Tissue and paper plants move film-wrapped pallets from packing lines to floor lanes and low racks around the clock. They want a driverless forklift that finds its own way, picks pallets off the floor, sets them in a rack and can be driven by hand when something goes wrong. People walk in the same aisles, so it must stop by itself before it touches anyone.

It works indoors at 5 to 40 °C, on level dry concrete, in paper dust and in air dry enough for static charge to build up. Pallets are 1,016 mm wide, 1,219 mm deep and 140 mm high, with fork openings reaching 120 mm above the floor. At least 300 mm is free on each side of every pallet.

The truck takes the plants' 48 V, 420 Ah gel battery (750 kg, tray 1,220 × 283 × 784 mm) and charges from contacts in the floor. Forks hang to ISO 2328 class 2A. ISO 3691-4 applies.

| Target | Value |
|---|---|
| Payload | 1,500 kg at 600 mm from the fork face |
| Upper face of raised forks | at least 2,700 mm |
| Travel, laden | at least 1.3 m/s |
| Lifting, laden | at least 0.15 m/s |
| Backward tilt | at least 3° |
| Sideways correction, forks above 500 mm | at least ±150 mm |
| Stop from full speed, laden | within 1.5 m |
| Width | at most 1,650 mm |
| Length with forks | at most 2,750 mm |
| Height, mast lowered | at most 2,750 mm |
| Mass with battery | at most 4,500 kg |
| Volume | 60 a year |
| Build cost | at most €60,000 |
| Tooling, in all | at most €40,000 |

**Design reasoning**

**What tips the truck**

The worst case is an emergency stop, forks first, with 1,500 kg at full height. The load's centre is then about 3.55 m up. I plan for braking at 0.14 g and take the truck's own mass centre, with mast and carriage raised, as 1.15 m up.

A counterbalance truck at the brief's limits has its fork face 1,600 mm from the front and its load wheels 115 mm before that. With 4,500 kg centred 900 mm from the front, it holds 4,500 × 0.585 = 2,630 kg m. Against that stand 1,500 × 0.715 = 1,070 from the load and about 1,470 from braking. The margin is 1.04, with all the permitted mass and length used up.

The free 300 mm beside each pallet allows short legs instead. The load axle moves to 1,450 mm from the front, past the fork face at 1,270, so the load hangs only 420 mm beyond it. I rate the truck at 4,000 kg. The parts so far sum to about 3,500 kg centred near 715 mm, so I check stability at that lighter figure: 3,500 × 0.735 = 2,570 kg m against 630 + 1,310. The margin is 1.32 without ballast, so legs win.

The legs stand 1,120 mm apart and leave 52 mm on each side of the pallet. The price is that a low pallet sits between the wheel hoods, where it can't be shifted far.

**One wheel that drives, steers and brakes**

Two driven load wheels would need two motors, gearboxes and brakes, and only 105 mm lies between a leg's plates. One steered drive wheel under the cabinet costs less and leaves the legs passive.

- *Drive.* Rolling resistance at 2% of 5,500 kg is 1,080 N. The 16 N m motor and 30:1 gearbox give about 450 N m, or 2,570 N at the 175 mm wheel radius. At 2,460 rpm the truck runs 1.5 m/s. The gearbox is rated at 1,100 N m.
- *Brake.* 40 N m × 30 / 0.175 m = 6,860 N, or 1.25 m/s² at 5,500 kg. With 0.15 s of delay the truck stops in 0.90 + 0.23 = 1.13 m. The gearbox's emergency rating of 1,650 N m covers the 1,200 N m.
- *Steering.* Twisting a 100 mm wide tyre under 25.5 kN at a friction of 0.7 takes about 0.7 × 25,500 × 0.1 / 4 = 450 N m. The 145 N m gearmotor drives a 108-tooth ring through an 18-tooth pinion and gives about 820 N m. A four-point slewing bearing carries the unit.

At rest with the load centred, each load wheel carries about 17 kN on two tapered bearings. Its 35 mm axle sees 8.5 kN × 40 mm, or 82 MPa. Even the whole 54 kN on one wheel would give only 260 MPa, against a yield of about 650 MPa for heat-treated 42CrMo4.

**Reaching the rack from a low mast**

A single-stage mast would have to lift 2,645 mm and still hold a carriage whose top starts 570 mm above the floor. That makes 3.2 m, too high when lowered. Two stages with chains reeved 2:1 turn a 1,500 mm stroke into 3,000 mm at the forks, whose upper face rises from 55 to 3,055 mm.

Two rams with 45 mm rods stand outside the channels, which leaves the middle free for chains and hoses. They push 2 × 1,850 kg plus about 250 kg of inner mast, or 39 kN. That needs 122 bar; the relief valve opens at 150. At 19 L/min the forks rise 0.2 m/s. A rod's buckling load over its free 1,520 mm is about 180 kN, against 24 kN.

The channels are 140 × 55 × 16 mm in S355. With the load centred, load and carriage bend each by about 7.3 kN m, or 60 MPa. Full side shift adds bending the channels' weak way, which is to be tested. The 45 mm pulley axle takes 18 kN at each chain pulley, 112 mm from its support: 225 MPa. If a shifted load hangs on one chain alone, that rises to about 330 MPa, so the axle is heat-treated 42CrMo4.

**Tilt and side shift near the load**

The forks tilt on the carriage, so the mast can stay bolted to the frame. The load's moment about the tilt axle is 14.7 kN × 0.785 m = 11.5 kN m. A 70 mm cylinder on a 310 mm arm gives 16.7 kN m at 140 bar. The range is 4° back and 1° forward.

The fork frame slides on two steel rails in four greased bronze shoes. The load presses them with two forces of 14.7 × 0.72 / 0.427 = 25 kN and its own 14.7 kN. The frame's weight brings the sum to about 68 kN. The 50/25 cylinder gives 20.6 kN on its weaker side and so copes with a friction of 0.3. Travel is ±203 mm.

**Plates for the frame, moulded skins for the doors**

At 60 trucks a year the frame is cut plate, welded: S235 for floors and enclosures, S355 where the mast and load pull. A 50 mm portal wall holds the mast upright by four M20 bolts. It weighs roughly 840 kg and stands ahead of the load axle, so it also holds the truck down. Seats that must line up are bored after welding. Axles, hubs and pulleys are turned.

The doors are curved both ways. Pressing dies for them would take more than the tooling budget, so they are ABS, vacuum-formed over one-sided moulds. Cabinet sheets are laser-cut and bent, which needs no dies of their own. Motors, gearbox, rams, bearings, tyres, forks, scanners and controllers are bought.

**People, dust and static**

A front scanner, one scanner on each leg, side bumpers and leg buffers act on a two-channel safety relay. It drops the brake and the hydraulic valves' supply at once, and the contactors 0.5 s later. Load washers under the chain anchors stop lowering when a chain goes slack.

A fan draws through a filter cassette and blows between the controllers' cooling fins. Slots in the roof and right side vent the battery; at about 440 and 340 cm², each set exceeds the 235 cm² that EN 62485-3 asks. The tyres insulate, so two drag chains lead static charge to the floor.

**Leads that must move**

The steered motor's leads hang in a free arch from a stand behind the centre strip. Two hoses and one cable run over a pulley between the chains. Door harnesses loop at the hinges, and the scanner's lead rises inside its pole.

**Building and reaching it**

The welded chassis gets its fan, pads and load wheels first, then the outer mast and rams. The carriage enters the inner mast from below, and both drop into the outer mast. Tilt frame, fork frame and forks follow. The complete drive unit comes up from underneath. Then come the wired partition, centre strip, pole, roof, battery, side panels and doors.

The battery rolls out to the left. A load wheel's axle pulls out inward, so the bumper stays on. A hatch in the right flank opens the way to the drive unit.

**Check against the brief**

| Target | Verdict |
|---|---|
| 1,500 kg at 600 mm | met by calculation with the load centred; stability, and the mast at full side shift, to be tested |
| Fork height | met, 3,055 mm |
| Travel | met, 1.5 m/s cabinet first; forks first, the speed depends on the friction still to be measured |
| Lifting | met, 0.2 m/s |
| Backward tilt | met, 4° |
| Sideways correction | met, ±203 mm above 500 mm |
| Stop | 1.13 m by calculation cabinet first, to be tested; forks first not shown until the drive wheel's grip is measured |
| Stopping before it touches anyone | missed where a scanner's zone is cut short beside a pallet: there a buffer or bumper stops the truck on contact, from 0.3 m/s at most, but the fork tips reach 660 mm past the buffers and have none; elsewhere to be tested. The leg scanners' zones must follow the pallet's outline instead, so that the strip ahead of each leg and the gap before the pallet stay watched. The gap's last 1,636 − 1,270 = 366 mm, from the scanners back to the fork face, lie out of their sight, so the zones must also catch anyone beside a leg who could step over it; their shape and the speed to go with it have to be worked out, and picking up will take longer |
| Width | met, 1,494 mm over the bumpers and 1,540 mm with the backrest at full side shift |
| Room beside pallet | met on the floor, 279 mm used of 300 at the ±40 mm of shift allowed there, if steering errors stay within the 21 mm left outside and 52 − 40 = 12 mm inside the legs, which is to be measured; missed in a rack beyond 61 mm of shift, where the legs need up to 442 mm. The ±150 mm asked takes 239 + 150 = 389 mm, or 410 mm with the 21 mm that stay free on the floor, so the buyer is to say whether racks can leave that much or ±40 mm is enough there too |
| Length | met, about 2,450 mm with the pendant's cord |
| Lowered height | met, 2,456 mm at the navigation head |
| Mass | 4,000 kg estimated; to be weighed |
| Battery, forks | met, room for the 1,220 × 283 × 784 mm tray and 407 mm over the class 2A fork bars |
| Floor charging | a 150 A collector is drawn; the buyer is to give the floor contacts' size, place and height |
| Round the clock | not shown; charge used per shift against charging time, and the life of chains and bearings, are to be worked out |
| Own way, floor pick-up, driving by hand | forks at 55 mm enter the opening below 120 mm; navigation and pendant driving to be tested |
| ISO 3691-4 | open until the scanning around pallets is changed as above, then to be tested |
| Dust, 5 to 40 °C, static drain | to be tested |
| 60 a year | processes chosen for small batches; the shop's capacity to be tested |
| Build cost and tooling | not costed; served by cut plate, no ballast, one drive wheel and one-sided door moulds |

These weak spots remain:

- Below 350 mm of lift the side shift is held to ±40 mm, and lowering waits until the forks are centred.
- Only the drive wheel brakes. Forks first with the load low, braking takes weight off it, and it then needs a friction of about 0.55, which a wet floor may not give. With the load at full height the wheel slides before the brake's full force is reached, so the stop from the 0.3 m/s allowed there is to be worked out from the measured grip and tested, and the speed cut if it is too long. Forks first, speed and zone length must be set by the friction measured on dry concrete with paper dust, which may cost some of the 1.5 m/s.
- The drag chains wear, and they drain only as well as the floor conducts, so each plant's floor resistance is to be measured.
- The pendant's cord crosses the doors and must be unplugged before they open.

The model that follows has none of these changes yet. Next come:

1. Scanning around the pallet; no truck is released before it works.
2. The drive wheel's grip, which holds up release too.
3. The buyer's answer on rack room, which holds up only trucks bound for racks.

design.py (build123d, millimetres) builds the pieces and their assembly, and ends with product, the parts list, where each made piece names the folder of its shop programs. Its other words: bodies: what moves as one, the first standing still; joins: how the copies of a body hold; joints: a tree, each at 0 in the pose drawn; stops: copies that meet at the end of a range; loops: pins that close a linkage; couples: gears, screws, belts and cables; rolls: how it runs on the floor; cables: drawn only; order: each copy with the way it comes from, and how far; show: about six seconds of the product at work; along: threaded on before the wire is fixed; carries: the load of its use; yearly: how many are made in a year; spec: the ratings, loads, sizes and flows of such a product; drives: what moves each axis; tools: tool points with their payload; unit: two parts of one bought reducer or screw. Part 1 of 5:

FILE: design.py
"""Laser-guided pallet forklift: three wheels, straddle legs, two-stage chain mast, 1,500 kg at 600.

x runs across, y from the cabinet front toward the forks, z up. Frame plates are dimensioned from those datums,
and the mast and fork pieces as they stand fully lowered.
"""

import functools
import math

from build123d import *


X, Y, Z = Vector(1, 0, 0), Vector(0, 1, 0), Vector(0, 0, 1)
SIDES = (-1, 1)
PITCH = {3: 0.5, 4: 0.7, 5: 0.8, 6: 1, 8: 1.25, 10: 1.5, 12: 1.75, 16: 2, 20: 2.5}
CLEAR = {3: 3.4, 4: 4.5, 5: 5.5, 6: 6.6, 8: 9, 10: 11, 12: 13.5, 16: 17.5, 20: 22}
CLINCH = {5: (6.4, 8.7, 2), 6: (8.7, 11, 4)}  # self-clinching nuts: hole, body, height
CLINCH_HOLE = {d: sizes[0] for d, sizes in CLINCH.items()}
FINE = 1.5  # pitch of shaft nuts and panel nuts
WELD_GAP = 0.1
DRILLED_PLAY = 0.25  # round axles, in holes that are drilled through a weldment
TYRE_PRESS = 0.09
RACE_PRESS = 0.024  # N7 seats, round outer races that turn
PLATE = 20  # frame and carriage plate
SHEET = 3  # cabinet sheet, and its inside bend radius

# Plan of the body: a bowed front, a short flat, round corners
BOW_R, BOW_ANGLE, CORNER_R, PLAN_HALF = 1900, 17.5, 170, 713

# Chassis
SKIRT_INSET, SKIRT_T, SKIRT_Z, DECK_Z = 8, 15, 60, 545
FRAME_HALF = PLAN_HALF - SKIRT_INSET
SCAN_SLOT_ANGLE, SCAN_SLOT_Z = 10, 112
WALL_Y, WALL_T, FRAME_Z = 730, 50, 40
WALL_BACK = WALL_Y + WALL_T
SHOULDER_Z, PORTAL_HALF, PORTAL_Z, EAR_X, EAR_Z = 1422, 565, 1660, 470, 1685
WINDOW_HALF, SLOT_ZS = 395, (1450, 1550)
HOIST_X = (PORTAL_HALF + EAR_X) / 2  # M20 threads for two hoist rings, over the centre of mass with the battery out
HATCH_YS, HATCH_ZS, HATCH_LAP = (330, 660), (210, 490), 30  # the way to the drive unit, in the right flank
FILTER_YS, FILTER_ZS = (330, 450), (370, 470)  # the way to the fan's filter, in the left flank
HOSE_PORT, HOSE_PORT_D = (510, 340), 80
BULKHEAD_X, BULKHEAD_Y, BULKHEAD_WINDOW = 270, 46, ((220, 560), (190, 450))
WELL_HALF, WELL_YS = 256, (127, 513)
AIR_INLET, AIR_OUTLET, VENT = ((-668, -293), (340, 440)), ((520, 670), (270, 400)), (56, 8)
FOOT_T, FOOT_END = 30, 1030
FOOT_Z = FRAME_Z + FOOT_T
PAD_AT, PAD_D, PAD_H, PAD_SEAT = (590, 230), 90, 38, 20  # the pads are the jacking points too
CHARGER_Y, CHARGER_SCREW_X = 630, 85
DRAG_AT, DRAG_LUG, DRAG_LUG_T, DRAG_D, DRAG_TRAIL = (430, 600), 20, 3, 6, 70  # the drag chains can reach no wheel and no charging contact
DECK_PORT, DECK_PORT_D, FRONT_PORT = (560, 185), 70, (-190, 88)
LEDGE = (1000, 25, 20)

# Legs, load wheels and bumpers
LEG_IN, LEG_END, HOOD_T, HOOD_R = 560, 1590, 6, 60
LEG_MID = (LEG_IN + FRAME_HALF) / 2
LEG_TOP = [(WALL_BACK, 280), (830, 280), (940, 166), (1280, 166), (1385, 240), (1525, 240), (LEG_END - HOOD_T, 180), (LEG_END - HOOD_T, FRAME_Z)]
AXLE_Y, LOAD_TYRE_D, HUB_D, HUB_W = 1450, 230, 170, 90
AXLE_Z = LOAD_TYRE_D / 2
AXLE_D, AXLE_HEAD_D, CUP_D, CUP_W, CUP_DEPTH, SEAL_W = 35, 45, 72, 18.25, 32, 8  # 30207 bearings
WHEEL_PLAY = 0.06  # end play of a wheel's two bearings
CONE_FACE = HUB_W / 2 - CUP_DEPTH + CUP_W + WHEEL_PLAY / 2
CONE_SET = 1.25  # how far a cone's inner face stands back from its cup's
LEG_GAP = FRAME_HALF - LEG_IN - 2 * PLATE
AXLE_SEAT, AXLE_SCREW, PULLER_TAP, AXLE_HEAD_SINK = 9, 120, 15, 47
AXLE_NUT_D, AXLE_NUT_T, AXLE_NUT_SINK = 51, 10.5, 57
SEAL_LEAD_IN = 1.5, 4  # 20 degrees, where a journal enters its lip seal
BUMPER_Y, BUMPER_Z, BUMPER_H, BUMPER_OUT, RAIL_T = 200, 100, 140, 42, 4
SKIRT_RAIL_SCREWS = [(320, 130), (620, 130)]
LEG_RAIL_SCREWS = [(850, 130), (1100, 130), (1350, 130), (1540, 130)]
RAIL_SCREWS = SKIRT_RAIL_SCREWS + LEG_RAIL_SCREWS
CAP_T, LEAD_Z, BUMPER_LEAD_Y, LOBE_AT, LOBE_HOLE = 5, 125, 360, (28, 22), 7  # leads run in the bumper's lobes
BUMPER_END = LEG_END - CAP_T
RIBBON_YS = BUMPER_Y + 5, BUMPER_END - 5
BUFFER_Z, BUFFER_H, BUFFER_DEPTH, BUFFER_SCREW_X = 65, 70, 170, 28
LEG_GUARD, LEG_GUARD_Z, LEG_GUARD_PCD, LEG_GUARD_TURN, SHELF_T = (80, 95), 122, 50, 45, 10
LEG_GUARD_AT = FRAME_HALF - 2, LEG_END + 46  # on the leg's outer corner, from where a scanner sees the whole flank

# Drive and steering, about the steering axis
STEER_Y, STEER_RANGE, STEER_STOP = 320, 90, 95
DRIVE_TYRE_D, DRIVE_W, RIM_D, RIM_WEB, RIM_PILOT, RIM_PCD = 350, 100, 270, (15, 30), 80, 130
DRIVE_Z = DRIVE_TYRE_D / 2
SPUR_RATIO, BEVEL_RATIO, LAYSHAFT_X, CASE_R, CASE_TOP = 4, 7.5, 105, 100, 425
MODULE, RING_TEETH, PINION_TEETH, BACKLASH, RING_T, PINION_T = 3, 108, 18, 0.15, 30, 34
PINION_X = -MODULE * (RING_TEETH + PINION_TEETH) / 2
PINION_BORE, KEY_W, KEYWAY_TO = 25, 8, 15.8  # DIN 6885 key 8 x 7
SLEW_BORE, SLEW_RACE, SLEW_D, SLEW_H, INNER_PCD, OUTER_PCD, SLEW_PILOT = 220, 276, 340, 40, 246, 312, 3
DRIVE_PLATE, DRIVE_PLATE_BORE, DRIVE_PLATE_BOLT = (500, 380, 25), 280, (215, 150)
DRIVE_PLATE_TOOLING = 160, 165
DRIVE_PLATE_Z = DECK_Z - PLATE - DRIVE_PLATE[2]
GEARMOTOR_PILOT, GEARMOTOR_SCREW = 50, 38
STOP_R, STOP_D, STOP_H, STEER_HOME_X = 200, 50, 110, 192
MOTOR_Z, MOTOR_D, MOTOR_H, MOTOR_PCD, BRAKE_H, BRAKE_PCD = 462, 170, 300, 194, 60, 132
GUARD_Y, GUARD_ZS, GUARD_FOOT_X, GUARD_SCREW_X = 75, (84, 236), 112, 30

# Mast
MAST_Y, CHANNEL, OUTER_X, INNER_X = 940, (140, 55, 16), 280, 220
MAST_FRONT, MAST_BACK = MAST_Y - CHANNEL[0] / 2, MAST_Y + CHANNEL[0] / 2
OUTER_TOP, INNER_ZS, HEAD_MITRE = 2250, (80, 2240), 30
STROKE, RAISED = 1500, 160
TIE_T, UPPER_TIE_BOLT, LOWER_TIE_BOLT = 40, (350, 1595), (200, 230)
TOP_TIE_ZS, ARM_ZS, HEAD_FRONT, HEAD_Z, HEAD_T = (1920, 2000), (2030, 2130), 775, INNER_ZS[1] - PLATE, 10
BRACE, BRACE_ZS = (80, 15), (120, 1000, 1890)
RAM_X, RAM_Y, RAM_D, ROD_D, RAM_TOP, RAM_SPIGOT = 375, 872, 60, 45, 2010, 20
RAM_SEAT, RAM_SEAT_DEPTH = RAM_SPIGOT + 0.5, 12
COLLAR_D, COLLAR_BORE, COLLAR_HALF, COLLAR_EAR, COLLAR_SCREW = 90, RAM_D + 2, 62, 22, 50
ROLLER_D, ROLLER_W, ROLLER_STUB, ROLLER_SEAT, MAST_ROLLER_ZS = 107.7, 31, 50, (16, 6), (140, 640)
ROLLER_BOSS, ROLLER_JOURNAL, ROLLER_POCKET, ROLLER_SCREW_X = (70, 10), (60, 24), (36, 20), 24
PULLEY_Z, PULLEY_R, PULLEY_D, PULLEY_W, CHAIN_X, CHAIN_D, HOSE_PITCH = 2125, 100, 210, 50, 100, 18, 14
SHAFT_D, SLEEVE_D, BALL_D, BALL_W = 45, 55, 85, 19  # 6209 bearings
CHAIN_KEEPER_T, CHAIN_KEEPER_HALF, CHAIN_KEEPER_TAIL, CHAIN_KEEPER_YS = 6, 135, 60, (815, 850)
ANCHOR_STUD, ANCHOR_PROUD, LOAD_WASHER = 170, 85, (20.5, 48, 12)  # the carriage's anchors can take up 3% of the chains' length
ANCHOR_FLOAT = 5  # the mast's anchors hang free in the top tie, so that a load washer bears its chain's pull and nothing else
ENCODER_AT, JUNCTION_AT, HANGER_SCREW_X = (265, 820), (-200, 812), 62
HOME_AT, HOME, HOME_TAP = (114, 930), (40, 40, 50), 12  # the home switch looks at a carriage cheek across a gap of 6
HOSE_CLAMP_SCREW = (48, 832)
TRUNK_AT, HOME_LEAD_AT, TRUNK_CLAMP_X, TRUNK_CLAMP_ZS, TRUNK_CLAMP_H = (-425, 800), (-405, 795), -444, (600, 1400), 40

# Carriage, tilt frame, shift frame and forks
CHEEK_X, CARRIAGE_ZS, CARRIAGE_ROLLER_ZS, WEB_Y, WEB_T, WEB_TOP = 140, (85, 570), (140, 515), 980, 30, 490
ANCHOR_ZS, TOOLING_HOLES = (260, 290), [(1050, 150), (1050, 390)]
TILT_Y, TILT_Z, TILT_RANGE, TILT_RAM_Z, TILT_RAM_D = 1085, 480, (-1, 4), 170, 84
TRUNNION_Y, TRUNNION_D, TRUNNION_X, TRUNNION_W, TRUNNION_H, TRUNNION_SCREW = 1030, 25, 58, 24, 42, 28
BUSH_D, BUSH_FLANGE, TILT_PIN_D, LUG_X, TILT_CROWN, CHEEK_CROWN = 42, (52, 2), 25, 17, 42, 38
TILT_ACCESS = 26  # the tilt cheeks keep so far from the pin's axis, for the holders of drill and reamer
TILT_BORE, SHIFT_BORE, SHIFT_ROD, SHIFT_RAM_D = 70, 50, 25, 60
TILT_SHIM = 3  # each side's pack is chosen to suit the two weldments
TILT_CHEEK_X = CHEEK_X + PLATE + BUSH_FLANGE[1] + TILT_SHIM
GUIDE_Y, GUIDE, GUIDE_ZS = 1130, (800, 40, 100), (110, 460)
SHIFT, SHIFT_Y, SHIFT_Z, SHIFT_LUG_T, SHIFT_SCREW = 203, 1138, 335, 40, 63
SHIFT_SCREWS = [(SHIFT_Y, SHIFT_Z + s * SHIFT_SCREW) for s in SIDES]  # in one plane with the ram's axis
SHIFT_BARREL_XS, SHIFT_PISTON_XS, SHIFT_PORT_XS, SHIFT_BLOCK_H, SHIFT_FLANGE_T = (-440, 60), (-220, -180), (-140, -100), 16, 20
SHOE, SHOE_BASE, SHOE_PLAY, SHOE_GROOVE, SHOE_NIPPLE_X = (80, 55, 35), 12, 0.8, (6, 1.5), 27
HOOK_X, HOOK_T, HOOK_BRIDGE, HOOK_NOSE, HOOK_TOE, HOOK_RELIEF = 130, 25, 70, 36, 20, 10
BAR_Y, BAR, BAR_LOW, BAR_SPAN, LIP, LIP_H, LIP_ANGLE = 1190, (680, 40, 100), 91, 407, 16, 13, 20  # ISO 2328 class 2A
BAR_FACE, BAR_TOP = BAR_Y + BAR[1], BAR_LOW + BAR_SPAN
BAR_LENGTH, BAR_X, BAR_MID = (BAR[0] - PLATE) / 2, (BAR[0] + PLATE) / 4, BAR_Y + BAR[1] / 2
NOTCH_XS, NOTCH_W = (210, 245, 280), 16  # outside the hook plates
FORK, FORK_X, FORK_LOW, FORK_TOP = (100, 40, 1150), NOTCH_XS[-1], 15, 530
FORK_FACE = BAR_FACE + FORK[1]
POST_T, POST_BOLTS, BACKREST_T, BACKREST_HALF, BACKREST_ZS = 12, [(BAR_MID, 225), (BAR_MID, 365)], 8, 590, (300, 545, 1050)
VALVE_Z, LOAD_SENSOR_Z, LOAD_SENSOR_SCREW_X = 370, 290, 42
LOAD_SENSOR_SCREWS = [(BAR_MID, LOAD_SENSOR_Z + s * LOAD_SENSOR_SCREW_X) for s in SIDES]
PALLET, LOAD_H, LOAD_GAP = (1016, 1219, 140), 955, 20

# Cabinet
CABINET_HALF, ROOF_Z, EDGE_R, SEAM = 720, 1430, 55, 2
DOOR_X, DOOR_BACK, DOOR_Z, DOOR_TOP, DOOR_T, DRAFT, DOOR_OPEN = 94, 385, 550, 1428, 4.6, 3, 95
CREASE_Z, CREASE_R, FACET_LEAN, FACET_YAW = 1150, 50, 22, 7.5
BEAD_OUT, BEAD_TOP, BEAD_R = 4, 615, 20
STRIP_HALF, STRIP_Y, STRIP_FOOT, SIGNAL_Z, STATUS_Z = 90, 2, (55, 50), 1080, 1185
KEEPER_ZS, KEEPER_HALF, KEEPER_Y, SEAL_T = (580, 1040), 112, 15, 11
PANEL_HOLE, PANEL_THREAD = 22.5, 22  # IEC 60947-5-1 mounting hole
LAMP_X, LAMP_ZS, STOP_Z, BEEPER_AT, LATCH_AT, CAM_DEPTH = 515, (900, 1044), 972, (610, 1157), (140, 1005), 17
CAM_T, CAM_REACH, CAM_HALF, CAM_RAMP, CAM_RAMP_ANGLE = 5, 50, 18, 4, 30
CONSOLE = [(8, 218, 8), (10, 62, 8), (290, 62, 12), (356, 218, 8)]
CONSOLE_SCREWS = [(22, 205), (24, 75), (225, 72), (330, 206)]
BUTTONS = [(200, 178), (98, 178), (58, 178), (70, 118), (110, 118), (150, 118), (190, 118)]
KEY_AT, DISPLAY_AT, DISPLAY, RESET_AT, SOCKET_AT = (258, 178), (142, 143), (190, 100, 14), (290, 180), (262, 88)
HINGE_AT, HINGE_ZS, HINGE_H, HINGE_SCREW, LEAF_SCREW_Y, POST_SCREW_Y = (727, 387), (690, 1230), 80, 26, 360, 404
CLIP_AT, CLIP_SCREW = (275, 1290), 42
CORD_LOOP = [(258, 1030), (175, 890), (85, 742), (-60, 635), (-180, 575), (-275, 560), (-385, 585), (-515, 668), (-610, 790), (-675, 915), (-705, 1085)]
PARTITION_Y, FLANGE, SIDE_TOP = 422, 38, 1363
PARTITION_BACK = PARTITION_Y + SHEET
PARTITION_FEET = [(x, PARTITION_Y + 23) for x in (-600, -300, 300, 600)]
ROOF_HALF, ROOF_YS = 650, (DOOR_BACK + SEAM, WALL_Y - 1)
SIDE_SLOT_AT, SIDE_SLOT = (545, 1150), (190, 12)
ROOF_SCREWS = [(-600, 445), (0, 445), (600, 445), (-450, 717), (0, 717), (450, 717)]
ROOF_VENT_Y, ROOF_VENT, ROOF_VENTS, SIDE_VENT_Z, SIDE_VENTS = 640, (100, 8), 56, 1035, (3, 26)  # EN 62485-3 asks 235 cm2 each way for this battery
SIDE_SCREW_X, SIDE_SCREW_ZS, GRIP_AT, GRIP_SPAN = 694, (640, 1300), (536, 676), 90
ROOF_LAMP_AT, ROOF_STOP_AT, AERIAL_AT, PENDANT_AT, PENDANT_Z = (-320, 490), (-435, 490), (150, 520), (535, 490), 1550
HOLDER_T, HOLDER_NECK, PLATE_BEND = 8, 20, 15
POLE_Y, POLE_D, POLE_WALL, POLE_TOP, POLE_PLATE, POLE_SCREW = 205, 70, 4, 2272, 8, 45
NAV_PLATE_D, NAV_PCD, NAV_BASE_H = 180, 110, 32
BRACKET_SCREWS = [(x, z) for x in (-50, 50) for z in (1325, 1380)]

# Inside the cabinet; all of it. A unit is (centre, size, screw offsets)
BATTERY, BATTERY_Y = (1220, 283, 784), 578  # DIN 43531 C
TRACK, TRACK_YS, TRACK_SCREW_X = (1200, 50, 25), (500, 670), 450
RETAINER_SCREWS, RETAINER_T, RETAINER_SWITCH_Z = [(660, 536), (660, 620)], 6, 640
RETAINER_H, RETAINER_EAR, RETAINER_BEND, BATTERY_PLAY = 130, 48, 10, 1
HEAT_XS, HEAT_ZS, HEAT_T, FIN_H, FIN_T, FIN_PITCH, FIN_GAPS = (-680, -260), (DECK_Z, 920), 10, 30, 2.5, 10, 41  # all screws lie between the fins
HEAT_Y = PARTITION_Y - FIN_H - HEAT_T
HEAT_SCREWS = [(x, z) for x in (-670, -270) for z in (575, 905)]
CONTROLLER_AT, CONTROLLER = [(-575, 800), (-405, 800)], ((155, 212, 75), [(x, y) for x in (-65, 65) for y in (-95, 95)])
STEER_DRIVER_AT, STEER_DRIVER = (-570, 625), ((170, 110, 50), [(x, y) for x in (-70, 70) for y in (-45, 45)])
CONTACTOR_AT, CONTACTOR = [(-330, 625), (-420, 625)], ((70, 110, 70), [(0, -45), (0, 45)])
FUSE_AT, FUSE = (-380, 1100), ((44, 120, 36), [(0, -50), (0, 50)])
PLUG_AT, PLUG = (-560, 1150), ((70, 210, 34), [(0, -95), (0, 95)])
TANK_AT, TANK = (445, 840), ((420, 190, 175), [(x, y) for x in (-170, 170) for y in (-85, 85)])
FAN_AT, FAN, FAN_MOUTH, FAN_SCREW_X, FILTER_T = (-480, 406), (330, 80, 100), (310, 28), 174, 15
TRAY_XS, TRAY_Y, TRAY_Z, TRAY_T, TRAY_SCREWS = (-205, 150), 330, 928, 1.5, [(-170, 953), (115, 953)]
STAND_Y, STAND_T, STAND_HALF, STAND_FOOT, STAND_ARM_AT, STAND_TOP_AT = 92, 8, 55, (35, 135), (-250, 862), (0, 1050)
LEAD_CLAMP, LEAD_CLAMP_SCREW, LEAD_PITCH = (96, 30, 24), 40, 14
BATTERY_PORT, ROOF_PORTS, RETAINER_PORT, LEAD_PORT_D = (-560, 1388), [(-380, 1398), (150, 1398)], (-660, 960), 25
BATTERY_PORT_HALF = 45, 22  # the battery's half of the plug passes through
BOARD_XS, BOARD_ZS, SPACER_D, SPACER_WALL, SPACER_H = (-260, 680), (965, 1285), 12, 2.5, 20
PANEL_Y = PARTITION_Y - SPACER_H - SHEET
PANEL_SCREWS = [(x, z) for x in (-245, 665) for z in (980, 1270)]
COMPUTER_AT, COMPUTER = (500, 1130), ((260, 230, 80), [(x, y) for x in (-115, 115) for y in (-105, 105)])
DIN_AT, DIN_LENGTH, DIN_SCREW_X = (40, 1045), 540, 258
DIN_UNITS = {"key": (-215, 40), "converter": (-130, 110), "fuses": (-25, 80), "relay": (50, 60), "module": (135, 100), "modem": (230, 60)}
PCB_AT, PCB, PCB_HOLES, STANDOFF_H = (120, 1205), (160, 100, 1.6), [(x, y) for x in (-75, 0, 75) for y in (-45, 45)], 10
PCB_TERMINALS = [(x, -40) for x in (-52, -18, 30, 46, 62)] + [(x, 40) for x in (-48, -16, 16, 48)] + [(14, -40)]  # supply and bus, horn, three valves; fan, beacon, signal bar, door lamps; stop loop
PUMP_AT, PUMP_SCREWS = (375, 318), [(x, y) for x in (-100, 100) for y in (-88, 88)]
MANIFOLD_AT, MANIFOLD_SCREWS = (370, 150), [(-85, 0), (85, 0)]
HORN_AT, CHARGE_CONTACTOR_AT = (-400, 170), (-300, 192)


def sin(degrees):
    return math.sin(math.radians(degrees))


def cos(degrees):
    return math.cos(math.radians(degrees))


def tan(degrees):
    return math.tan(math.radians(degrees))


def circle_of(d, count, first=0):
    return [(d / 2 * cos(first + 360 * k / count), d / 2 * sin(first + 360 * k / count)) for k in range(count)]


def both(points):
    """The points and their mirror images across the centre line."""
    return [(s * p[0], *p[1:]) for s in SIDES for p in points]


def square(x, y=None):
    return [(i * x, j * (y or x)) for i in SIDES for j in SIDES]


def about(centre, offsets):
    return [(centre[0] + u, centre[1] + v) for u, v in offsets]


def at_x(x, points):
    return [(x, y, z) for y, z in points]


def at_y(y, points):
    return [(x, y, z) for x, z in points]


def at_z(z, points):
    return [(x, y, z) for x, y in points]


def seats(points, way):
    """A place at each point, its own z along way."""
    return [Plane(origin=p, z_dir=way).location for p in points]


# Sketches and features that the pieces share


def outline(*corners):
    """A closed sketch through (u, v) corners; a third number rounds the corner."""
    with BuildSketch() as sketch:
        Polygon(*[c[:2] for c in corners], align=None)
        for u, v, radius in [c for c in corners if len(c) == 3]:
            fillet(sketch.vertices().sort_by_distance((u, v, 0))[0], radius)
    return sketch.sketch


def symmetric(*corners):
    """The outline whose right half these corners are."""
    return outline(*corners, *[(-c[0], *c[1:]) for c in reversed(corners) if c[0]])


def panel(us, vs, radius=0):
    return outline(*[(us[i], vs[j], radius)[: 3 if radius else 2] for i, j in ((0, 0), (1, 0), (1, 1), (0, 1))])


def bent(line, thickness, radius):
    """Section of a bent sheet: one face follows the line and the metal lies left of it. A third number is that bend's inside radius."""
    points = [Vector(p[0], p[1]) for p in line]
    lefts = [Z.cross((b - a).normalized()) for a, b in zip(points, points[1:])]
    near, far = [], []
    for p, given, before, after in zip(points, line, [lefts[0], *lefts], [*lefts, lefts[-1]]):
        q = p + (before + after) * (thickness / (1 + before.dot(after)))
        turn, r = before.cross(after).Z, given[2] if len(given) == 3 else radius
        near.append((p.X, p.Y, r + thickness * (turn > 0)) if abs(turn) > 1e-9 else (p.X, p.Y))
        far.append((q.X, q.Y, r + thickness * (turn < 0)) if abs(turn) > 1e-9 else (q.X, q.Y))
    return outline(*near, *reversed(far))


def along_x(sketch, x0, x1, mode=Mode.ADD):
    """Extrudes a sketch in (y, z)."""
    extrude(Plane.YZ.offset(x0) * sketch, x1 - x0, dir=X, mode=mode)


def along_y(sketch, y0, y1, mode=Mode.ADD):
    """Extrudes a sketch in (x, z)."""
    extrude(Plane.XZ.offset(-y0) * sketch, y1 - y0, dir=Y, mode=mode)


def along_z(sketch, z0, z1, mode=Mode.ADD):
    """Extrudes a sketch in (x, y)."""
    extrude(Plane.XY.offset(z0) * sketch, z1 - z0, dir=Z, mode=mode)


def turned(*corners):
    """Revolves a half section in (radius, z)."""
    revolve(Plane.XZ * outline(*corners), Axis.Z)


def block(xs, ys, zs, mode=Mode.ADD):
    with Locations((sum(xs) / 2, sum(ys) / 2, sum(zs) / 2)):
        Box(*[abs(b - a) for a, b in (xs, ys, zs)], mode=mode)


def bosses(points, way, d, length, mode=Mode.ADD):
    with Locations(*seats(points, way)):
        Cylinder(d / 2, length, align=(Align.CENTER, Align.CENTER, Align.MIN), mode=mode)


def holes(points, way, d, depth):
    bosses(points, way, d, depth, Mode.SUBTRACT)


def blind_holes(points, way, d, depth):
    """They end in the drill's point."""
    holes(points, way, d, depth)
    with Locations(*seats([Vector(p) + way * depth for p in points], way)):
        Cone(d / 2, 0, d / 2 / tan(59), align=(Align.CENTER, Align.CENTER, Align.MIN), mode=Mode.SUBTRACT)


def blind_taps(points, way, d, depth):
    """Threads of that depth; the tap drill goes three pitches further and leaves its point."""
    core, floor = round(d - PITCH[d] + 0.01, 1), depth + 3 * PITCH[d]
    holes(points, way, d, depth)
    blind_holes(points, way, core, floor)


def gear(teeth):
    """Involute spur teeth at 20 degrees, a tooth on +x."""
    pitch_r = MODULE * teeth / 2
    base, root, tip = pitch_r * cos(20), pitch_r - 1.25 * MODULE, pitch_r + MODULE
    involute = lambda r: math.degrees(math.tan(math.acos(base / r)) - math.acos(base / r))
    half = lambda r: math.degrees((math.pi * MODULE / 2 - BACKLASH) / (2 * pitch_r)) + involute(pitch_r) - involute(max(r, base))
    radii = [max(base, root) + (tip - max(base, root)) * k / 4 for k in range(5)]
    at = lambda r, s: (r * cos(half(r)), s * r * sin(half(r)))
    with BuildSketch() as tooth:
        with BuildLine():
            for s in SIDES:
                Spline(*[at(r, s) for r in radii])
            RadiusArc(at(tip, -1), at(tip, 1), -tip)
            Polyline(at(radii[0], -1), at(root - 1, -1), at(root - 1, 1), at(radii[0], 1))
        make_face()
    with BuildSketch() as sketch:
        Circle(root)
        with PolarLocations(0, teeth):
            add(tooth.sketch)
    return sketch.sketch


CORNER_X = PLAN_HALF - CORNER_R
CORNER_Y = BOW_R - (BOW_R - CORNER_R) * cos(BOW_ANGLE) + (CORNER_X - (BOW_R - CORNER_R) * sin(BOW_ANGLE)) * tan(BOW_ANGLE)


def plan(inset, back, draft=0, half=False):
    """The body seen from above, so far inside the doors' face, as far back as y = back."""
    bow, corner = BOW_R - inset, CORNER_R - inset
    bow_end = (bow * sin(BOW_ANGLE), BOW_R - bow * cos(BOW_ANGLE))
    start = (CORNER_X + corner * sin(BOW_ANGLE), CORNER_Y - corner * cos(BOW_ANGLE))
    end = (CORNER_X + corner * cos(draft), CORNER_Y - corner * sin(draft))
    with BuildSketch() as sketch:
        with BuildLine():
            RadiusArc((0, inset), bow_end, -bow)
            Line(bow_end, start)
            RadiusArc(start, end, -corner)
            Polyline(end, (end[0] + (back - end[1]) * tan(draft), back), (0, back), (0, inset))
        make_face()
        if not half:
            mirror(about=Plane.YZ)
    return sketch.sketch


def on_front(side, x, z):
    """A place on a door's upright face, its own z outward."""
    if x < BOW_R * sin(BOW_ANGLE):
        angle = math.degrees(math.asin(x / BOW_R))
        y = BOW_R * (1 - cos(angle))
    else:
        angle = math.degrees(math.asin((x - CORNER_X) / CORNER_R))
        y = CORNER_Y - CORNER_R * cos(angle)
    return Plane(origin=(side * x, y, z), x_dir=(cos(angle), side * sin(angle), 0), z_dir=(side * sin(angle), -cos(angle), 0)).location


def on_flank(side, y, z):
    """A place on a door's side."""
    x = CORNER_X + CORNER_R / cos(DRAFT) + (y - CORNER_Y) * tan(DRAFT)
    return Plane(origin=(side * x, y, z), x_dir=(sin(DRAFT), side * cos(DRAFT), 0), z_dir=(side * cos(DRAFT), -sin(DRAFT), 0)).location


def on_facet(side, u=0, v=0):
    """A place on a door's console facet, u from the centre strip and v up from the crease."""
    normal = (side * sin(FACET_YAW) * cos(FACET_LEAN), -cos(FACET_YAW) * cos(FACET_LEAN), sin(FACET_LEAN))
    return Plane(origin=(side * DOOR_X, STRIP_Y + 1, CREASE_Z), x_dir=(cos(FACET_YAW), side * sin(FACET_YAW), 0), z_dir=normal).location * Pos(side * u, v)


STRIP_LEAN = tan(FACET_LEAN) / cos(FACET_YAW)


def on_strip(z):
    """A place on the centre strip, above its crease."""
    return Plane(origin=(0, STRIP_Y + (z - CREASE_Z) * STRIP_LEAN, z), x_dir=X, z_dir=(0, -1, STRIP_LEAN)).location


def on_top(y):
    """A place on the sloping top, on the centre line."""
    return Pos(0, y, DOOR_TOP - (DOOR_BACK - y) * tan(DRAFT)) * Rot(X=DRAFT)


def on_wall(y, at):
    """A place on an upright plate that faces the doors."""
    return Plane.XZ.offset(-y).location * Pos(*at)


def pierce(places, d, depth):
    with Locations(*places):
        Cylinder(d / 2, 2 * depth, mode=Mode.SUBTRACT)


# Chassis

HATCH_SCREWS = [(y, z) for y in (HATCH_YS[0] - HATCH_LAP / 2, HATCH_YS[1] + HATCH_LAP / 2) for z in (HATCH_ZS[0], sum(HATCH_ZS) / 2, HATCH_ZS[1])]
FILTER_SCREWS = [(y, z) for y in (FILTER_YS[0] - HATCH_LAP / 2, FILTER_YS[1] + HATCH_LAP / 2) for z in FILTER_ZS]
FAN_SCREWS = about(FAN_AT, both([(FAN_SCREW_X, 0)]))


def fan_mouth():
    length, width = FAN_MOUTH
    return panel((-length / 2, length / 2), (-width / 2, width / 2), 6)


def make_skirt():
    with BuildPart() as skirt:
        along_z(plan(SKIRT_INSET, WALL_Y), SKIRT_Z, DECK_Z)
        along_z(plan(SKIRT_INSET + SKIRT_T, WALL_Y), SKIRT_Z, DECK_Z, Mode.SUBTRACT)
        along_z(symmetric((0, BOW_R), (BOW_R * tan(SCAN_SLOT_ANGLE), 0)), SKIRT_Z, SCAN_SLOT_Z, Mode.SUBTRACT)
        for s in SIDES:
            holes(at_x(s * FRAME_HALF, SKIRT_RAIL_SCREWS), -s * X, 6, SKIRT_T)
            holes([(s * FRAME_HALF, BUMPER_LEAD_Y, LEAD_Z)], -s * X, LEAD_PORT_D, SKIRT_T)
        along_x(panel(HATCH_YS, HATCH_ZS, 30), FRAME_HALF - SKIRT_T, FRAME_HALF, Mode.SUBTRACT)
        holes(at_x(FRAME_HALF, HATCH_SCREWS), -X, 6, SKIRT_T)
        along_x(panel(FILTER_YS, FILTER_ZS, 20), -FRAME_HALF, SKIRT_T - FRAME_HALF, Mode.SUBTRACT)
        holes(at_x(-FRAME_HALF, FILTER_SCREWS), X, 6, SKIRT_T)
    return skirt.part


def make_base_plate():
    with BuildPart() as plate:
        along_z(plan(SKIRT_INSET + SKIRT_T + WELD_GAP, WALL_Y), 0, PLATE)
        along_z(panel((-WELL_HALF, WELL_HALF), WELL_YS, 10), 0, PLATE, Mode.SUBTRACT)
        along_z(panel(*AIR_INLET, 6), 0, PLATE, Mode.SUBTRACT)
        holes(at_z(0, both([PAD_AT])), Z, 16, PLATE)
        holes(at_z(0, both([(CHARGER_SCREW_X, CHARGER_Y), DRAG_AT])), Z, 8, PLATE)
        holes(at_z(0, both([(GUARD_FOOT_X, GUARD_Y)])), Z, CLEAR[6], PLATE)
        holes([(0, CHARGER_Y, 0)], Z, 70, PLATE)
    return plate.part


def make_bulkhead():
    low, high = SKIRT_Z + PLATE, DECK_Z - PLATE
    with BuildPart() as bulkhead:
        along_x(outline((BULKHEAD_Y, high), (BULKHEAD_Y, SCAN_SLOT_Z + 10), (110, SCAN_SLOT_Z + 10, 10), (110, low), (WALL_Y, low), (WALL_Y, high)), -PLATE / 2, PLATE / 2)
        along_x(panel(*BULKHEAD_WINDOW, 40), -PLATE / 2, PLATE / 2, Mode.SUBTRACT)
    return bulkhead.part


def make_deck():
    with BuildPart() as deck:
        along_z(plan(SKIRT_INSET + SKIRT_T + WELD_GAP, WALL_Y), -PLATE, 0)
        holes([(0, STEER_Y, 0)], -Z, 300, PLATE)
        along_z(panel((PINION_X - 60, -100), (STEER_Y - 60, STEER_Y + 60), 12), -PLATE, 0, Mode.SUBTRACT)
        holes(at_z(0, both([DECK_PORT]) + [FRONT_PORT]), -Z, DECK_PORT_D, PLATE)
        holes([(STEER_HOME_X, STEER_Y, 0)], -Z, 26, PLATE)
        along_z(Pos(*FAN_AT) * fan_mouth(), -PLATE, 0, Mode.SUBTRACT)
        along_z(panel(*AIR_OUTLET, 12), -PLATE, 0, Mode.SUBTRACT)
        holes(at_z(0, about(CHARGE_CONTACTOR_AT, CONTACTOR[1]) + FAN_SCREWS), -Z, 6, PLATE)
        holes(at_z(0, about((0, STEER_Y), square(*DRIVE_PLATE_BOLT))), -Z, 16, PLATE)
        holes(at_z(0, both(RETAINER_SCREWS)), -Z, 10, PLATE)
        holes(at_z(0, PARTITION_FEET + both([STRIP_FOOT, STAND_FOOT]) + both([(TRACK_SCREW_X, y) for y in TRACK_YS])), -Z, 8, PLATE)
        holes(at_z(0, about(PUMP_AT, PUMP_SCREWS) + about(MANIFOLD_AT, MANIFOLD_SCREWS) + [HORN_AT]), -Z, 8, PLATE)
    return deck.part


TRUNK_SCREWS = [(TRUNK_CLAMP_X, z) for z in TRUNK_CLAMP_ZS]


def make_portal():
    with BuildPart() as portal:
        along_y(symmetric((FRAME_HALF, FRAME_Z), (FRAME_HALF, SHOULDER_Z, 40), (PORTAL_HALF, SHOULDER_Z, 8), (PORTAL_HALF, EAR_Z, 10), (EAR_X, EAR_Z, 10), (EAR_X - 25, PORTAL_Z, 20)), 0, WALL_T)
        along_y(panel((-WINDOW_HALF, WINDOW_HALF), SLOT_ZS, 30), 0, WALL_T, Mode.SUBTRACT)
        holes(at_y(0, both([HOSE_PORT])), Y, HOSE_PORT_D, WALL_T)
        holes(at_y(0, both([UPPER_TIE_BOLT, LOWER_TIE_BOLT])), Y, CLEAR[20], WALL_T)
        holes(at_y(0, both([(SIDE_SCREW_X, z) for z in SIDE_SCREW_ZS])), Y, CLEAR[6], WALL_T)
        blind_taps(at_y(WALL_T, TRUNK_SCREWS), -Y, 6, 14)
        blind_taps(both([(HOIST_X, WALL_T / 2, EAR_Z)]), -Z, 20, 35)
    return portal.part


def make_roof_ledge():
    length, depth, height = LEDGE
    with BuildPart() as ledge:
        Box(length, depth, height)
        holes([(x, y - WALL_Y + depth / 2, height / 2) for x, y in ROOF_SCREWS[3:]], -Z, 6, height)
    return ledge.part


HOME_SCREWS = about(HOME_AT, [(-HOME[0] / 2 - 12, s * 12) for s in SIDES])


def make_foot_plate():
    with BuildPart() as plate:
        along_z(panel((-LEG_IN, LEG_IN), (WALL_BACK, FOOT_END)), 0, FOOT_T)
        holes(at_z(0, both([(RAM_X, RAM_Y)])), Z, CLEAR[12], FOOT_T)
        blind_holes(at_z(FOOT_T, both([(RAM_X, RAM_Y)])), -Z, RAM_SEAT, RAM_SEAT_DEPTH)
        blind_taps(at_z(FOOT_T, HOME_SCREWS), -Z, 5, HOME_TAP)
    return plate.part


def leg_outline():
    turns = [(b[0] - a[0]) * (c[1] - b[1]) - (b[1] - a[1]) * (c[0] - b[0]) for a, b, c in zip(LEG_TOP, LEG_TOP[1:], LEG_TOP[2:])]
    return outline((WALL_BACK, FRAME_Z), LEG_TOP[0], *[(*p, HOOD_R + HOOD_T * (turn > 0)) for p, turn in zip(LEG_TOP[1:], turns)], LEG_TOP[-1])


def make_outer_leg_plate():
    """The left one. The axle's nut sinks into the face that the bumper covers."""
    with BuildPart() as plate:
        along_x(leg_outline(), -PLATE / 2, PLATE / 2)
        with Locations(*seats([(-PLATE / 2, AXLE_Y, AXLE_Z)], -X)):
            CounterSinkHole((AXLE_D + DRILLED_PLAY) / 2, AXLE_NUT_SINK / 2, PLATE, 90)
        holes(at_x(-PLATE / 2, LEG_RAIL_SCREWS), X, 6, PLATE)
    return plate.part


def make_mirrored_outer_leg_plate():
    with BuildPart() as plate:
        add(make_outer_leg_plate())
        mirror(about=Plane.YZ, mode=Mode.REPLACE)
    return plate.part


def make_inner_leg_plate():
    """The left one. The axle's head lies just under the face that the pallet passes."""
    with BuildPart() as plate:
        along_x(leg_outline(), -PLATE / 2, PLATE / 2)
        with Locations(*seats([(PLATE / 2, AXLE_Y, AXLE_Z)], X)):
            CounterSinkHole((AXLE_HEAD_D + DRILLED_PLAY) / 2, AXLE_HEAD_SINK / 2, PLATE, 90)
    return plate.part


def make_mirrored_inner_leg_plate():
    with BuildPart() as plate:
        add(make_inner_leg_plate())
        mirror(about=Plane.YZ, mode=Mode.REPLACE)
    return plate.part


BUFFER_SCREWS = both([(BUFFER_SCREW_X, BUFFER_Z)])
LEG_GUARD_SCREWS = circle_of(LEG_GUARD_PCD, 2)


def make_leg_hood():
    half = (FRAME_HALF - LEG_IN) / 2
    with BuildPart() as hood:
        along_x(bent(LEG_TOP, HOOD_T, HOOD_R), -half, half)
        holes(at_y(LEG_END, BUFFER_SCREWS), -Y, 6, HOOD_T)
    return hood.part


def make_scanner_shelf():
    """The right one, about the scanner's axis."""
    r, root = LEG_GUARD[0] / 2, LEG_END - LEG_GUARD_AT[1]
    with BuildPart() as shelf:
        along_z(outline((-110, root), (r, root, 5), (r, r, r), (-r, r, 25), (-110, root + 15, 5)), -SHELF_T / 2, SHELF_T / 2)
        holes(at_z(-SHELF_T / 2, circle_of(LEG_GUARD_PCD, 2, -LEG_GUARD_TURN)), Z, CLEAR[6], SHELF_T)
    return shelf.part


def flank_cover(ys, zs, screws):
    with BuildPart() as cover:
        along_x(panel(*[(low - HATCH_LAP, high + HATCH_LAP) for low, high in (ys, zs)], 15), 0, SHEET)
        holes(at_x(0, screws), X, CLEAR[6], SHEET)
    return cover.part


def make_filter_cover():
    return flank_cover(FILTER_YS, FILTER_ZS, FILTER_SCREWS)


def make_hatch():
    """The cooling air leaves through its slots."""
    with BuildPart() as hatch:
        add(flank_cover(HATCH_YS, HATCH_ZS, HATCH_SCREWS))
        with BuildSketch(Plane.YZ):
            with Locations((sum(HATCH_YS) / 2, sum(HATCH_ZS) / 2)), GridLocations(70, 22, 4, 10):
                SlotOverall(*VENT)
        extrude(amount=SHEET, mode=Mode.SUBTRACT)
    return hatch.part


def make_tip_pad():
    r, seat = PAD_D / 2, PAD_SEAT
    with BuildPart() as pad:
        turned((13, 0), (r - 8, 0), (r, 8), (r, PAD_H - 1), (r - 1, PAD_H), (CLEAR[16] / 2, PAD_H), (CLEAR[16] / 2, seat), (13, seat))
    return pad.part


def make_guard_bracket():
    low, top, half = SKIRT_Z + PLATE, GUARD_ZS[1] + 4, GUARD_FOOT_X - 20
    with BuildPart() as bracket:
        along_y(bent([(-half - 36, low), (-half + 4, low), (-half + 4, top - 4), (half - 4, top - 4), (half - 4, low), (half + 36, low)], 4, 4), -16, 34)
        holes(both([(GUARD_FOOT_X, 0, low)]), Z, CLINCH_HOLE[6], 4)
        holes(both([(GUARD_SCREW_X, 0, top)]), -Z, CLEAR[6], 4)
        holes([(0, 0, top)], -Z, 18, 4)
    return bracket.part


# Load wheels and bumpers


def make_wheel_hub():
    r, w, seat = (HUB_D + TYRE_PRESS) / 2, HUB_W / 2, (CUP_D - RACE_PRESS) / 2
    half = [(r, w - 1), (r - 1, w), (seat + 1, w), (seat, w - 1), (seat, w - CUP_DEPTH), (seat - 4, w - CUP_DEPTH)]
    with BuildPart() as hub:
        turned(*half, *[(r, -z) for r, z in reversed(half)])
    return hub.part


WHEEL_AXLE_ZS = CONE_FACE - LEG_GAP / 2 - PLATE + 1, CONE_FACE + LEG_GAP / 2 + AXLE_SEAT - 1  # its two ends, from its shoulder
AXLE_SCREW_Z = CONE_FACE + LEG_GAP / 2 + PLATE - 0.5 - AXLE_SCREW
PULLEY_AXLE = dict(d=SHAFT_D, head=SLEEVE_D, head_h=8, length=2 * INNER_X + 13, thread=15)
TILT_AXLE = dict(d=AXLE_D, head=AXLE_HEAD_D, head_h=8, length=2 * (TILT_CHEEK_X + PLATE) + 11, thread=13)
FIT = 0.03  # off the shaft, in bearings and bored holes
SPANNER_X, SPANNER_D, SPANNER_DEPTH = 12, 6, 8  # a pin spanner holds an axle while its nut is turned


def axle(d, head, head_h, length, thread):
    """A headed axle along +z from under its head; a thread for a KM shaft nut follows a relief."""
    r, top, foot = (d - FIT) / 2, (head - FIT) / 2, length - thread
    relief = [(r, foot - 3), (r - 1.2, foot - 3), (r - 1.2, foot), (r, foot)]
    with BuildPart() as pin:
        turned((0, -head_h), (top - 1, -head_h), (top, 1 - head_h), (top, 0), (r, 0), *relief, (r, length - 1.2), (r - 1.2, length), (0, length))
        blind_holes(both([(SPANNER_X, 0, -head_h)]), Z, SPANNER_D, SPANNER_DEPTH)
    return pin.part


def wheel_axle_blank():
    """Its head is a lip seal's journal."""
    r, top, (head, tip), (step, lead) = (AXLE_D - FIT) / 2, (AXLE_HEAD_D - FIT) / 2, WHEEL_AXLE_ZS, SEAL_LEAD_IN
    with BuildPart() as pin:
        turned((0, head), (top - 1, head), (top, head + 1), (top, -lead), (top - step, 0), (r, 0), (r, tip - 1), (r - 1, tip), (0, tip))
    return pin.part


def make_wheel_axle():
    """A screw through it draws both cones and both spacers against the outer leg plate. An M20 puller takes it out inward, and the bumper stays on."""
    head, tip = WHEEL_AXLE_ZS
    with BuildPart() as pin:
        add(wheel_axle_blank())
        holes([(0, 0, head)], Z, CLEAR[10], tip - head)
        holes([(0, 0, head)], Z, 20 - PITCH[20], AXLE_SCREW_Z - head)
        holes([(0, 0, head)], Z, 20, PULLER_TAP)
    return pin.part


def axle_nut_blank():
    r, foot = AXLE_NUT_D / 2, AXLE_NUT_SINK / 2 - PLATE + AXLE_SEAT
    with BuildPart() as cone:
        turned((0, 0), (foot, 0), (r, r - foot), (r, AXLE_NUT_T - 0.5), (r - 0.5, AXLE_NUT_T), (0, AXLE_NUT_T))
    return cone.part


def make_axle_nut():
    """The leg plate's countersink takes its pull, and a seam in the groove round it, dressed flush, keeps it from turning."""
    with BuildPart() as cone:
        add(axle_nut_blank())
        holes([(0, 0, 0)], Z, 10, AXLE_NUT_T)
    return cone.part


def make_wheel_spacer():
    """It is the other lip seal's journal."""
    r, bore, h, (step, lead) = AXLE_HEAD_D / 2, AXLE_D / 2 + 0.05, LEG_GAP / 2 - CONE_FACE, SEAL_LEAD_IN
    with BuildPart() as spacer:
        turned((bore, 0), (r - step, 0), (r, lead), (r, h - 1), (r - 1, h), (bore, h))
    return spacer.part


def make_bearing_spacer():
    """It lies between the cones, and is ground to suit each pair, so that they keep their end play when the screw is tight."""
    return tube(AXLE_HEAD_D, 4.5, 2 * (CONE_FACE - CUP_W + CONE_SET))


def rail_section():
    h = BUMPER_H / 2
    return symmetric((h, 0), (h, 13), (h - 12, 13), (h - 12, 10), (h - 4, 10), (h - 4, RAIL_T))


def bumper_section():
    """Two lobes, and a rib between them that presses the ribbon switch."""
    h, out = BUMPER_H / 2, BUMPER_OUT
    return symmetric((0, out - 10, 6), (10, out, 14), (h - 13, out, 24), (h - 13, 9.7), (h - 4.4, 9.7), (h - 4.4, RAIL_T + 0.3), (h - 19, RAIL_T + 0.3),
                     (h - 19, out - 6, 18), (13, out - 6, 8), (3, out - 16), (3, 11))


def bumper_rail(side):
    with BuildPart() as rail:
        along_y(rail_section(), BUMPER_Y, BUMPER_END)
        holes([(side * (BUMPER_Z - z), y, 0) for y, z in RAIL_SCREWS], Z, CLEAR[6], RAIL_T)
        holes([(side * (BUMPER_Z - LEAD_Z), BUMPER_LEAD_Y, 0)], Z, LEAD_PORT_D, RAIL_T)
    return rail.part


def make_left_rail():
    return bumper_rail(-1)


def make_right_rail():
    return bumper_rail(1)


def make_bumper():
    with BuildPart() as bumper:
        along_y(bumper_section(), BUMPER_Y, BUMPER_END)
    return bumper.part


def make_bumper_cap():
    h = BUMPER_H / 2
    with BuildPart() as cap:
        along_y(symmetric((h, 0, 2), (h, 14, 2), (h - 13, BUMPER_OUT, 20)), -CAP_T, 0)
    return cap.part


def make_tail_cap():
    """The leads of leg scanner and buffer pass through it."""
    with BuildPart() as cap:
        add(make_bumper_cap())
        holes(at_y(0, both([LOBE_AT])), -Y, LOBE_HOLE, CAP_T)
    return cap.part


# Drive and steering

STOP_ANGLE = STEER_STOP + math.degrees(math.acos((STOP_R**2 + LAYSHAFT_X**2 - (CASE_R + STOP_D / 2) ** 2) / (2 * STOP_R * LAYSHAFT_X)))

STOP_POSTS = [(STOP_R * cos(STOP_ANGLE), s * STOP_R * sin(STOP_ANGLE)) for s in SIDES]
OUTER_SCREWS, INNER_SCREWS = circle_of(OUTER_PCD, 8, 22.5), circle_of(INNER_PCD, 8, 22.5)
GEARMOTOR_SCREWS = about((PINION_X, 0), square(GEARMOTOR_SCREW))
SUNK = 13  # counterbore for M12 cap screws


def make_drive_plate():
    length, width, t = DRIVE_PLATE
    with BuildPart() as plate:
        along_z(panel((-length / 2, length / 2), (-width / 2, width / 2), 15), 0, t)
        holes([(0, 0, 0)], Z, DRIVE_PLATE_BORE, t)
        holes([(0, 0, 0)], Z, SLEW_D, SLEW_PILOT)
        holes([(PINION_X, 0, 0)], Z, GEARMOTOR_PILOT, t)
        holes(at_z(0, OUTER_SCREWS + STOP_POSTS), Z, CLEAR[12], t)
        holes(at_z(t, OUTER_SCREWS + STOP_POSTS), -Z, 20, SUNK)
        holes(at_z(0, square(*DRIVE_PLATE_BOLT)), Z, CLEAR[16], t)
        holes(at_z(0, square(*DRIVE_PLATE_TOOLING)), Z, CLEAR[8], t)
        holes(at_z(0, GEARMOTOR_SCREWS), Z, 8, t)
        holes([(STEER_HOME_X, 0, 0)], Z, 12, t)
    return plate.part


def make_ring_gear():
    with BuildPart() as ring:
        along_z(gear(RING_TEETH), 0, RING_T)
        holes([(0, 0, 0)], Z, SLEW_BORE, RING_T)
        holes(at_z(0, INNER_SCREWS), Z, CLEAR[10], RING_T)
    return ring.part


def make_steer_pinion():
    with BuildPart() as pinion:
        along_z(gear(PINION_TEETH), 0, PINION_T)
        holes([(0, 0, 0)], Z, PINION_BORE, PINION_T)
        block((0, KEYWAY_TO), (-KEY_W / 2, KEY_W / 2), (0, PINION_T), Mode.SUBTRACT)
    return pinion.part


def make_steer_stop():
    r = STOP_D / 2
    with BuildPart() as post:
        turned((0, 0), (r - 1, 0), (r, 1), (r, STOP_H - 0.5), (r - 0.5, STOP_H), (0, STOP_H))
        blind_taps([(0, 0, STOP_H)], -Z, 12, 24)
    return post.part


def make_drive_rim():
    r, w, inside = (RIM_D + TYRE_PRESS) / 2, DRIVE_W / 2, RIM_D / 2 - 12
    with BuildPart() as rim:
        turned((inside, -w), (r - 1, -w), (r, 1 - w), (r, w - 1), (r - 1, w), (inside, w), (inside, RIM_WEB[1]), (RIM_PILOT / 2, RIM_WEB[1]), (RIM_PILOT / 2, RIM_WEB[0]), (inside, RIM_WEB[0]))
        holes(at_z(RIM_WEB[0], circle_of(RIM_PCD, 5)), Z, CLEAR[12], RIM_WEB[1] - RIM_WEB[0])
    return rim.part


# Mast


def channel_section():
    """The web's back lies on y = 0, and the flanges point to +y."""
    w, h, t = CHANNEL
    return symmetric((w / 2, 0), (w / 2, h), (w / 2 - t, h), (w / 2 - t, t))


def make_outer_channel():
    with BuildPart() as channel:
        along_z(channel_section(), FOOT_Z, OUTER_TOP)
    return channel.part


def inner_channel(side):
    """Blind holes locate the rollers' bare stubs, which are welded on all round: the carriage's side rollers run on the web's other face."""
    with BuildPart() as channel:
        along_z(channel_section(), *INNER_ZS)
        split(bisect_by=Plane(Pos(-side * CHANNEL[0] / 2, 0, INNER_ZS[1]) * Rot(Y=side * HEAD_MITRE)), keep=Keep.BOTTOM)
        blind_holes([(0, 0, z) for z in MAST_ROLLER_ZS], Y, *ROLLER_SEAT)
        holes([(0, 0, PULLEY_Z)], Y, SHAFT_D + DRILLED_PLAY, CHANNEL[2])
    return channel.part


def make_left_channel():
    return inner_channel(-1)


def make_right_channel():
    return inner_channel(1)


TIE_TIP = OUTER_X - CHANNEL[1] + 3  # the ties stand clear of the inner mast from here inward
TIE_RELIEF = about((OUTER_X, MAST_FRONT), [(0, 6), (7, -1), (1, -7), (-6, 0)])  # it clears the channel's corner


def mast_tie(bolt_x):
    half = UPPER_TIE_BOLT[0] + 40
    with BuildPart() as tie:
        along_z(symmetric((half, WALL_BACK), (half, MAST_FRONT - 36, 10), (OUTER_X + 45, MAST_FRONT - 30, 10), (OUTER_X + 45, MAST_Y, 10), (OUTER_X, MAST_Y), *TIE_RELIEF, (TIE_TIP, MAST_FRONT),
                          (TIE_TIP - 25, MAST_FRONT - 25, 10), (60, MAST_FRONT - 25, 10), (40, MAST_FRONT - 48, 10)), -TIE_T / 2, TIE_T / 2)
        blind_taps(both([(bolt_x, WALL_BACK, 0)]), Y, 20, 35)
    return tie.part


def make_upper_tie():
    return mast_tie(UPPER_TIE_BOLT[0])


def make_lower_tie():
    return mast_tie(LOWER_TIE_BOLT[0])


CHAIN_FRONT, CHAIN_BACK = MAST_Y - PULLEY_R, MAST_Y + PULLEY_R
HANGER_SCREWS = [(at[0] + s * HANGER_SCREW_X, at[1]) for at in (ENCODER_AT, JUNCTION_AT) for s in SIDES]


TOP_TIE_T = TOP_TIE_ZS[1] - TOP_TIE_ZS[0]
COLLAR_SCREWS = [(RAM_Y + s * COLLAR_SCREW, TOP_TIE_T / 2) for s in SIDES]


def make_top_tie():
    """Its ends are open saddles for the rams."""
    height, half, flank = TOP_TIE_T, RAM_X, COLLAR_HALF
    with BuildPart() as tie:
        along_z(symmetric((half - 40, HEAD_FRONT, 40), (half, RAM_Y - flank), (half, RAM_Y + flank), (OUTER_X + 40, RAM_Y + flank, 15), (OUTER_X + 25, MAST_Y + 20, 10), (OUTER_X, MAST_Y + 20), *TIE_RELIEF, (TIE_TIP, MAST_FRONT), (TIE_TIP - 8, MAST_FRONT - 8)), 0, height)
        holes(at_z(0, both([(RAM_X, RAM_Y)])), Z, COLLAR_BORE, height)
        for s in SIDES:
            blind_taps(at_x(s * half, COLLAR_SCREWS), -s * X, 10, 22)
        holes(at_z(0, both([(CHAIN_X, CHAIN_FRONT)])), Z, CLEAR[20], height)
        along_z(panel((-32, 32), (CHAIN_FRONT - 14, MAST_FRONT + 20), 10), 0, height, Mode.SUBTRACT)
        holes([(*ENCODER_AT, 0)], Z, 14, height)
        blind_taps(at_z(0, HANGER_SCREWS), Z, 6, 14)
        blind_taps(at_z(height, both([HOSE_CLAMP_SCREW])), -Z, 6, 14)
    return tie.part


def make_ram_collar():
    """A bolted cap that closes a saddle; with it off, the ram comes out sideways."""
    with BuildPart() as collar:
        with BuildSketch():
            Circle(COLLAR_D / 2)
            split(bisect_by=Plane.YZ)
            add(panel((0, COLLAR_EAR), (-COLLAR_HALF, COLLAR_HALF)))
            Circle(COLLAR_BORE / 2, mode=Mode.SUBTRACT)
        extrude(amount=TOP_TIE_T)
        holes([(0, y - RAM_Y, z) for y, z in COLLAR_SCREWS], X, CLEAR[10], COLLAR_EAR)
    return collar.part


def make_mast_brace():
    with BuildPart() as brace:
        Box(2 * (INNER_X - CHANNEL[1]), BRACE[1], BRACE[0], align=(Align.CENTER, Align.MIN, Align.MIN))
    return brace.part


def make_ram_arm():
    height, half, tip = ARM_ZS[1] - ARM_ZS[0], RAM_X + 32, INNER_X - CHANNEL[1]
    with BuildPart() as arm:
        along_z(outline((tip - 22, HEAD_FRONT, 10), (OUTER_X, HEAD_FRONT, 40), (half, RAM_Y - 22, 25), (half, RAM_Y + 32, 25), (OUTER_X + 12, RAM_Y + 32, 10), (OUTER_X + 12, MAST_FRONT - 10, 6), (INNER_X, MAST_FRONT - 10),
                        (INNER_X - 4, MAST_FRONT), (tip, MAST_FRONT), (tip - 22, MAST_FRONT - 30, 15)), -height / 2, height / 2)
        holes([(RAM_X, RAM_Y, -height / 2)], Z, CLEAR[16], height)
    return arm.part


HEAD_LINE = [(INNER_X - 4, MAST_FRONT), (INNER_X - 4, HEAD_FRONT + 4)]


def make_head_hood():
    with BuildPart() as hood:
        along_z(bent([*[(-x, y) for x, y in HEAD_LINE], *reversed(HEAD_LINE)], HEAD_T, 2 * HEAD_T), ARM_ZS[1], HEAD_Z)
    return hood.part


CHAIN_KEEPER_SCREWS = both([(CHAIN_X, y) for y in CHAIN_KEEPER_YS])


def make_head_plate():
    with BuildPart() as plate:
        along_z(symmetric((INNER_X, HEAD_FRONT, 3 * HEAD_T + 4), (INNER_X, MAST_FRONT)), 0, PLATE)
        holes(at_z(0, CHAIN_KEEPER_SCREWS), Z, 8, PLATE)
    return plate.part


def make_chain_keeper():
    """It passes so close over the pulleys that a slack chain or hose can't climb their flanges."""
    z, tail = INNER_ZS[1], CHAIN_KEEPER_TAIL
    knee = MAST_Y + (z - PULLEY_Z) * tan(45 / 2)
    with BuildPart() as keeper:
        along_x(bent([(CHAIN_KEEPER_YS[0] - 15, z), (knee, z), (knee + tail * cos(45), z - tail * sin(45))], CHAIN_KEEPER_T, CHAIN_KEEPER_T), -CHAIN_KEEPER_HALF, CHAIN_KEEPER_HALF)
        holes(at_z(z, CHAIN_KEEPER_SCREWS), Z, CLEAR[8], CHAIN_KEEPER_T)
    return keeper.part


def pulley_rim(tread):
    r, w = PULLEY_D / 2, PULLEY_W / 2
    return [(r - 0.5, -w), (r, 0.5 - w), (r, 4 - w), (tread, 4 - w), (tread, w - 4), (r, w - 4), (r, w - 0.5), (r - 0.5, w)]


CHAIN_TREAD, HOSE_TREAD = PULLEY_R - CHAIN_D / 2, PULLEY_R - 6


def make_chain_pulley():
    seat, w = (BALL_D - RACE_PRESS) / 2, PULLEY_W / 2
    bore = [(seat + 1, w), (seat, w - 1), (seat, w - BALL_W), (seat - 4, w - BALL_W)]
    with BuildPart() as pulley:
        turned(*pulley_rim(CHAIN_TREAD), *bore, *[(r, -z) for r, z in reversed(bore)])
    return pulley.part


def make_hose_pulley():
    bore, w = SHAFT_D / 2 + 0.1, PULLEY_W / 2
    with BuildPart() as pulley:
        turned(*pulley_rim(HOSE_TREAD), (bore + 1, w), (bore, w - 1), (bore, 1 - w), (bore + 1, -w))
    return pulley.part


def make_pulley_axle():
    return axle(**PULLEY_AXLE)


def tube(d, wall, length):
    with BuildPart() as piece:
        turned((d / 2 - wall, 0), (d / 2, 0), (d / 2, length), (d / 2 - wall, length))
    return piece.part


def make_inner_sleeve():
    return tube(SLEEVE_D, 4.5, CHAIN_X - PULLEY_W - 0.5)
